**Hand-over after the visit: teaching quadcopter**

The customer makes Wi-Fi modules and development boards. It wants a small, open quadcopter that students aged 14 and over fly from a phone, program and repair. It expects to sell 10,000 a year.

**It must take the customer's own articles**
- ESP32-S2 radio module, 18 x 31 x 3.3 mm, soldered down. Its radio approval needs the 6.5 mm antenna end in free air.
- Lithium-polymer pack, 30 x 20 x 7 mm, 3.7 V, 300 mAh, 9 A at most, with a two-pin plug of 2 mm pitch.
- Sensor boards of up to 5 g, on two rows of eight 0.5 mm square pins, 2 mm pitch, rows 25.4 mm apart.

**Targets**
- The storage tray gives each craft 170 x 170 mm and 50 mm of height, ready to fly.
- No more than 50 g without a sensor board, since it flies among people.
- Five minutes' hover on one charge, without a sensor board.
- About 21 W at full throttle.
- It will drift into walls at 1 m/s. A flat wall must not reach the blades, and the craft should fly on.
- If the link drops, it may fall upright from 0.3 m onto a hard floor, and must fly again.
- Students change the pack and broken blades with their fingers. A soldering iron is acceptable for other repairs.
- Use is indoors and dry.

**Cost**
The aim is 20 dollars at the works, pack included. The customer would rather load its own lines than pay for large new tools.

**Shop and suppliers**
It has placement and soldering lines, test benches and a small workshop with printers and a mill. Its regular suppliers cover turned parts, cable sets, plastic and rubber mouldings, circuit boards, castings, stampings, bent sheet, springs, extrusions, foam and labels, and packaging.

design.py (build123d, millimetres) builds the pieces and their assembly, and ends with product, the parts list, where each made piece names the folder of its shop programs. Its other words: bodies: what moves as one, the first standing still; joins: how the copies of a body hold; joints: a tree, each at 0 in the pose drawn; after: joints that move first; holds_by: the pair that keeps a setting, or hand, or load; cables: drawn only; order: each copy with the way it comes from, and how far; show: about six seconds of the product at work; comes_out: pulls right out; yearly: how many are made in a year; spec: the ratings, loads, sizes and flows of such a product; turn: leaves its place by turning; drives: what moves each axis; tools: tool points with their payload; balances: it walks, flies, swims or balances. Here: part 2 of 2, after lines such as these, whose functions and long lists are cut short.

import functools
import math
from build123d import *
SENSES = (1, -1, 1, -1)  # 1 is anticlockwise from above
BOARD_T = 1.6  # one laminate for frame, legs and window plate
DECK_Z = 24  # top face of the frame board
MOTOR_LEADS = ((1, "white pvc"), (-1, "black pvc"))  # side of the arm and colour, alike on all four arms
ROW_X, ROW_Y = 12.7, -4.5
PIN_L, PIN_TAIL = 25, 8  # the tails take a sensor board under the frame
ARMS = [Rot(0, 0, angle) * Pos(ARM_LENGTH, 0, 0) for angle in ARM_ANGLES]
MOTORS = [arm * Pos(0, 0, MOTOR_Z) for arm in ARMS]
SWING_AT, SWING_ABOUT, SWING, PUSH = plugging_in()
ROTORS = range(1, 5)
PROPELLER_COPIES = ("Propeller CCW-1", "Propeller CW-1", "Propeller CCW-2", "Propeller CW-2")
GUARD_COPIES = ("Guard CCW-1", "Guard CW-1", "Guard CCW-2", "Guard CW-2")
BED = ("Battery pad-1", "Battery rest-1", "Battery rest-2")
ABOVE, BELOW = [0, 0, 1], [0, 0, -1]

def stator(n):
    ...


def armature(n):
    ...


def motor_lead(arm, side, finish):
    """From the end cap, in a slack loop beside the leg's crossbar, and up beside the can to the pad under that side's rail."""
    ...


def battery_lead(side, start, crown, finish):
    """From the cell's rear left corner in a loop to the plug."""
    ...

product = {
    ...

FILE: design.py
    "joints": [
        *[{"name": f"rotor {n}", "type": "hinge", "on": "frame", "moves": f"rotor {n}", "at": list(motor.position), "axis": ABOVE} for n, motor in zip(ROTORS, MOTORS)],
        {"name": "plug", "type": "turn-slide", "on": "frame", "moves": "plug", "at": list(SWING_AT), "axis": [1, 0, 0], "about": list(SWING_ABOUT),
         "range": {"turn": [0, SWING], "slide": [0, PUSH]}, "after": {"plug.turn": SWING}, "comes_out": True, "holds_by": "hand"},
    ],
    # 0.74 mN m an ampere: 1 mN m and 30,000 rpm at 1.4 A and 3.7 V, 2.9 mN m stalled. On the sagging cell this propeller
    # reaches about 24,000 rpm and lifts 22 g; the craft hovers at 17,000 rpm.
    "drives": [{"joint": f"rotor {n}", "by": [f"Motor can-{n}", f"Motor shaft-{n}"], "rated": 0.001, "peak": 0.0029, "speed": 30000 * 6, "brake": False} for n in ROTORS],
    "tools": [{"on": "Frame board-1", "at": [0, ROW_Y, DECK_Z - BOARD_T - PIN_TAIL / 2], "payload_kg": 0.005}],  # a sensor board on the pins' tails
    "balances": True,
    # Rails
    #   VBAT   cell, 3.7 V (4.2 V full, 9 A at most), 2.3 A in a hover, 5.6 A at full throttle, 8 A for milliseconds: red and black leads, plug,
    #          socket J1, 7 A fuse F1, inner plane. It reaches neither pin row.
    # The JST PH pair is rated 2 A, and is run over its rating for the minutes of a flight.
    #   VBUS   USB socket J4, 5 V, 0.5 A: charger U5 (0.2 A into the cell), and VSYS through D5; the array U7 guards its data lines
    #   VSYS   3.1 to 4.7 V, 0.4 A: the cell by its own 1 A fuse F2 and the switch Q5, or else VBUS
    #   +3V3   low-dropout regulator U4, 3.3 V, 0.4 A, from VSYS: radio U1, inertial sensor U2, bridge U3, current amplifier U6, lamps,
    #          and pin 1 of both pin rows. F2, Q5 and U4 drop 0.18 V at 0.4 A, so the radio has its 3.0 V down to 3.2 V at the socket.
    # Motors 1 to 4, 1.4 A each and 4 A stalled: low-side transistors Q1 to Q4 (8 A) on IO5, IO6, IO3 and IO4, flyback
    #   diodes D1 to D4, a 1 mm track along each rail of the arm, and two leads soldered to pads M1 to M4 under it.
    #   The four motors are alike and are fitted alike; the board gives the sense. Rotors 1 and 3 have VBAT on the white lead
    #   and the transistor on the black one, and turn anticlockwise; rotors 2 and 4 have VBAT on the black lead, and turn clockwise.
    # Sensors, by tracks: gyroscope and accelerometer on I2C (IO10, IO11, interrupt IO12); half the cell's voltage on IO2;
    #   the cell's current on IO7, from the 2 milliohm shunt R26 and amplifier U6, 0.2 V an ampere
    # No brakes or encoders. Stop: the gates are pulled low in reset, on a lost link, and when a blocked propeller draws more than
    #   the throttle explains (2.6 A more at full throttle); the throttle is held to 6 A from the cell and to 3.2 V at the socket, and
    #   the craft lands when a hover pulls the cell to 3.3 V. The plug is the main switch.
    # The motors' leads are soldered to their pads
    "cables": [
        *[motor_lead(arm, side, colour) for arm in ARMS for side, colour in MOTOR_LEADS],
        battery_lead(-1, (-9.6, 28.6, 3.5), (-22, 28.3, 32), "red silicone"),
        battery_lead(1, (-8.6, 29.9, 4.5), (-21, 31.4, 32.7), "black silicone"),
    ],
    "order": [
        {"put": ["Frame board-1"]},
        {"put": ["Radio module-1", "Radio shield-1", "Radio coax socket-1"], "from": ABOVE, "travel": 10},
        {"put": ["Battery socket-1", "Battery socket pins-1"], "from": ABOVE, "travel": 10},
        *[{"put": [f"Header bar-{n}", f"Header pins-{n}"], "from": ABOVE, "travel": 15} for n in (1, 2)],
        {"put": [f"Leg-{n}" for n in ROTORS], "from": BELOW, "travel": 10},
        {"put": [f"Grommet-{n}" for n in ROTORS], "from": ABOVE, "travel": 10},
        # Each motor goes in with a lead to each side of the leg, the white one under the rail with the white mark; then they are soldered
        *[{"put": stator(n) + armature(n), "from": ABOVE, "travel": 20} for n in ROTORS],
        {"put": list(GUARD_COPIES), "from": ABOVE, "travel": 15},
        {"put": list(PROPELLER_COPIES), "from": ABOVE, "travel": 10},
        {"put": list(BED), "from": ABOVE, "travel": 20},
        {"put": ["Battery cell-1", "Battery tape-1"], "from": ABOVE, "travel": 20},
        {"put": ["Battery plug-1", "Battery plug contacts-1"], "from": [0, -1, 0], "travel": 10},  # it comes crimped to the cell's leads
        {"group": "plate", "steps": [
            {"put": ["Window plate-1"]},
            *[{"put": [f"Socket strip-{n}", f"Socket contacts-{n}"], "from": BELOW, "travel": 10} for n in (1, 2)]]},
        {"put": ["@plate"], "from": ABOVE, "travel": 15},
    ],
    "show": [
        {"move": {"plug.turn": SWING}, "seconds": 0.6},
        {"move": {"plug.slide": PUSH}, "seconds": 0.4},
        {"light": True, "seconds": 0.4},
        {"move": {f"rotor {n}": 270 * sense for n, sense in zip(ROTORS, SENSES)}, "seconds": 1.2},
        {"move": {f"rotor {n}": 1395 * sense for n, sense in zip(ROTORS, SENSES)}, "seconds": 1.8, "steady": True},
        {"move": {f"rotor {n}": 2520 * sense + 360 for n, sense in zip(ROTORS, SENSES)}, "seconds": 1.8, "steady": True},
    ],
    "spec": {"grams": 44, "volts": 3.7, "watts": 21},
}
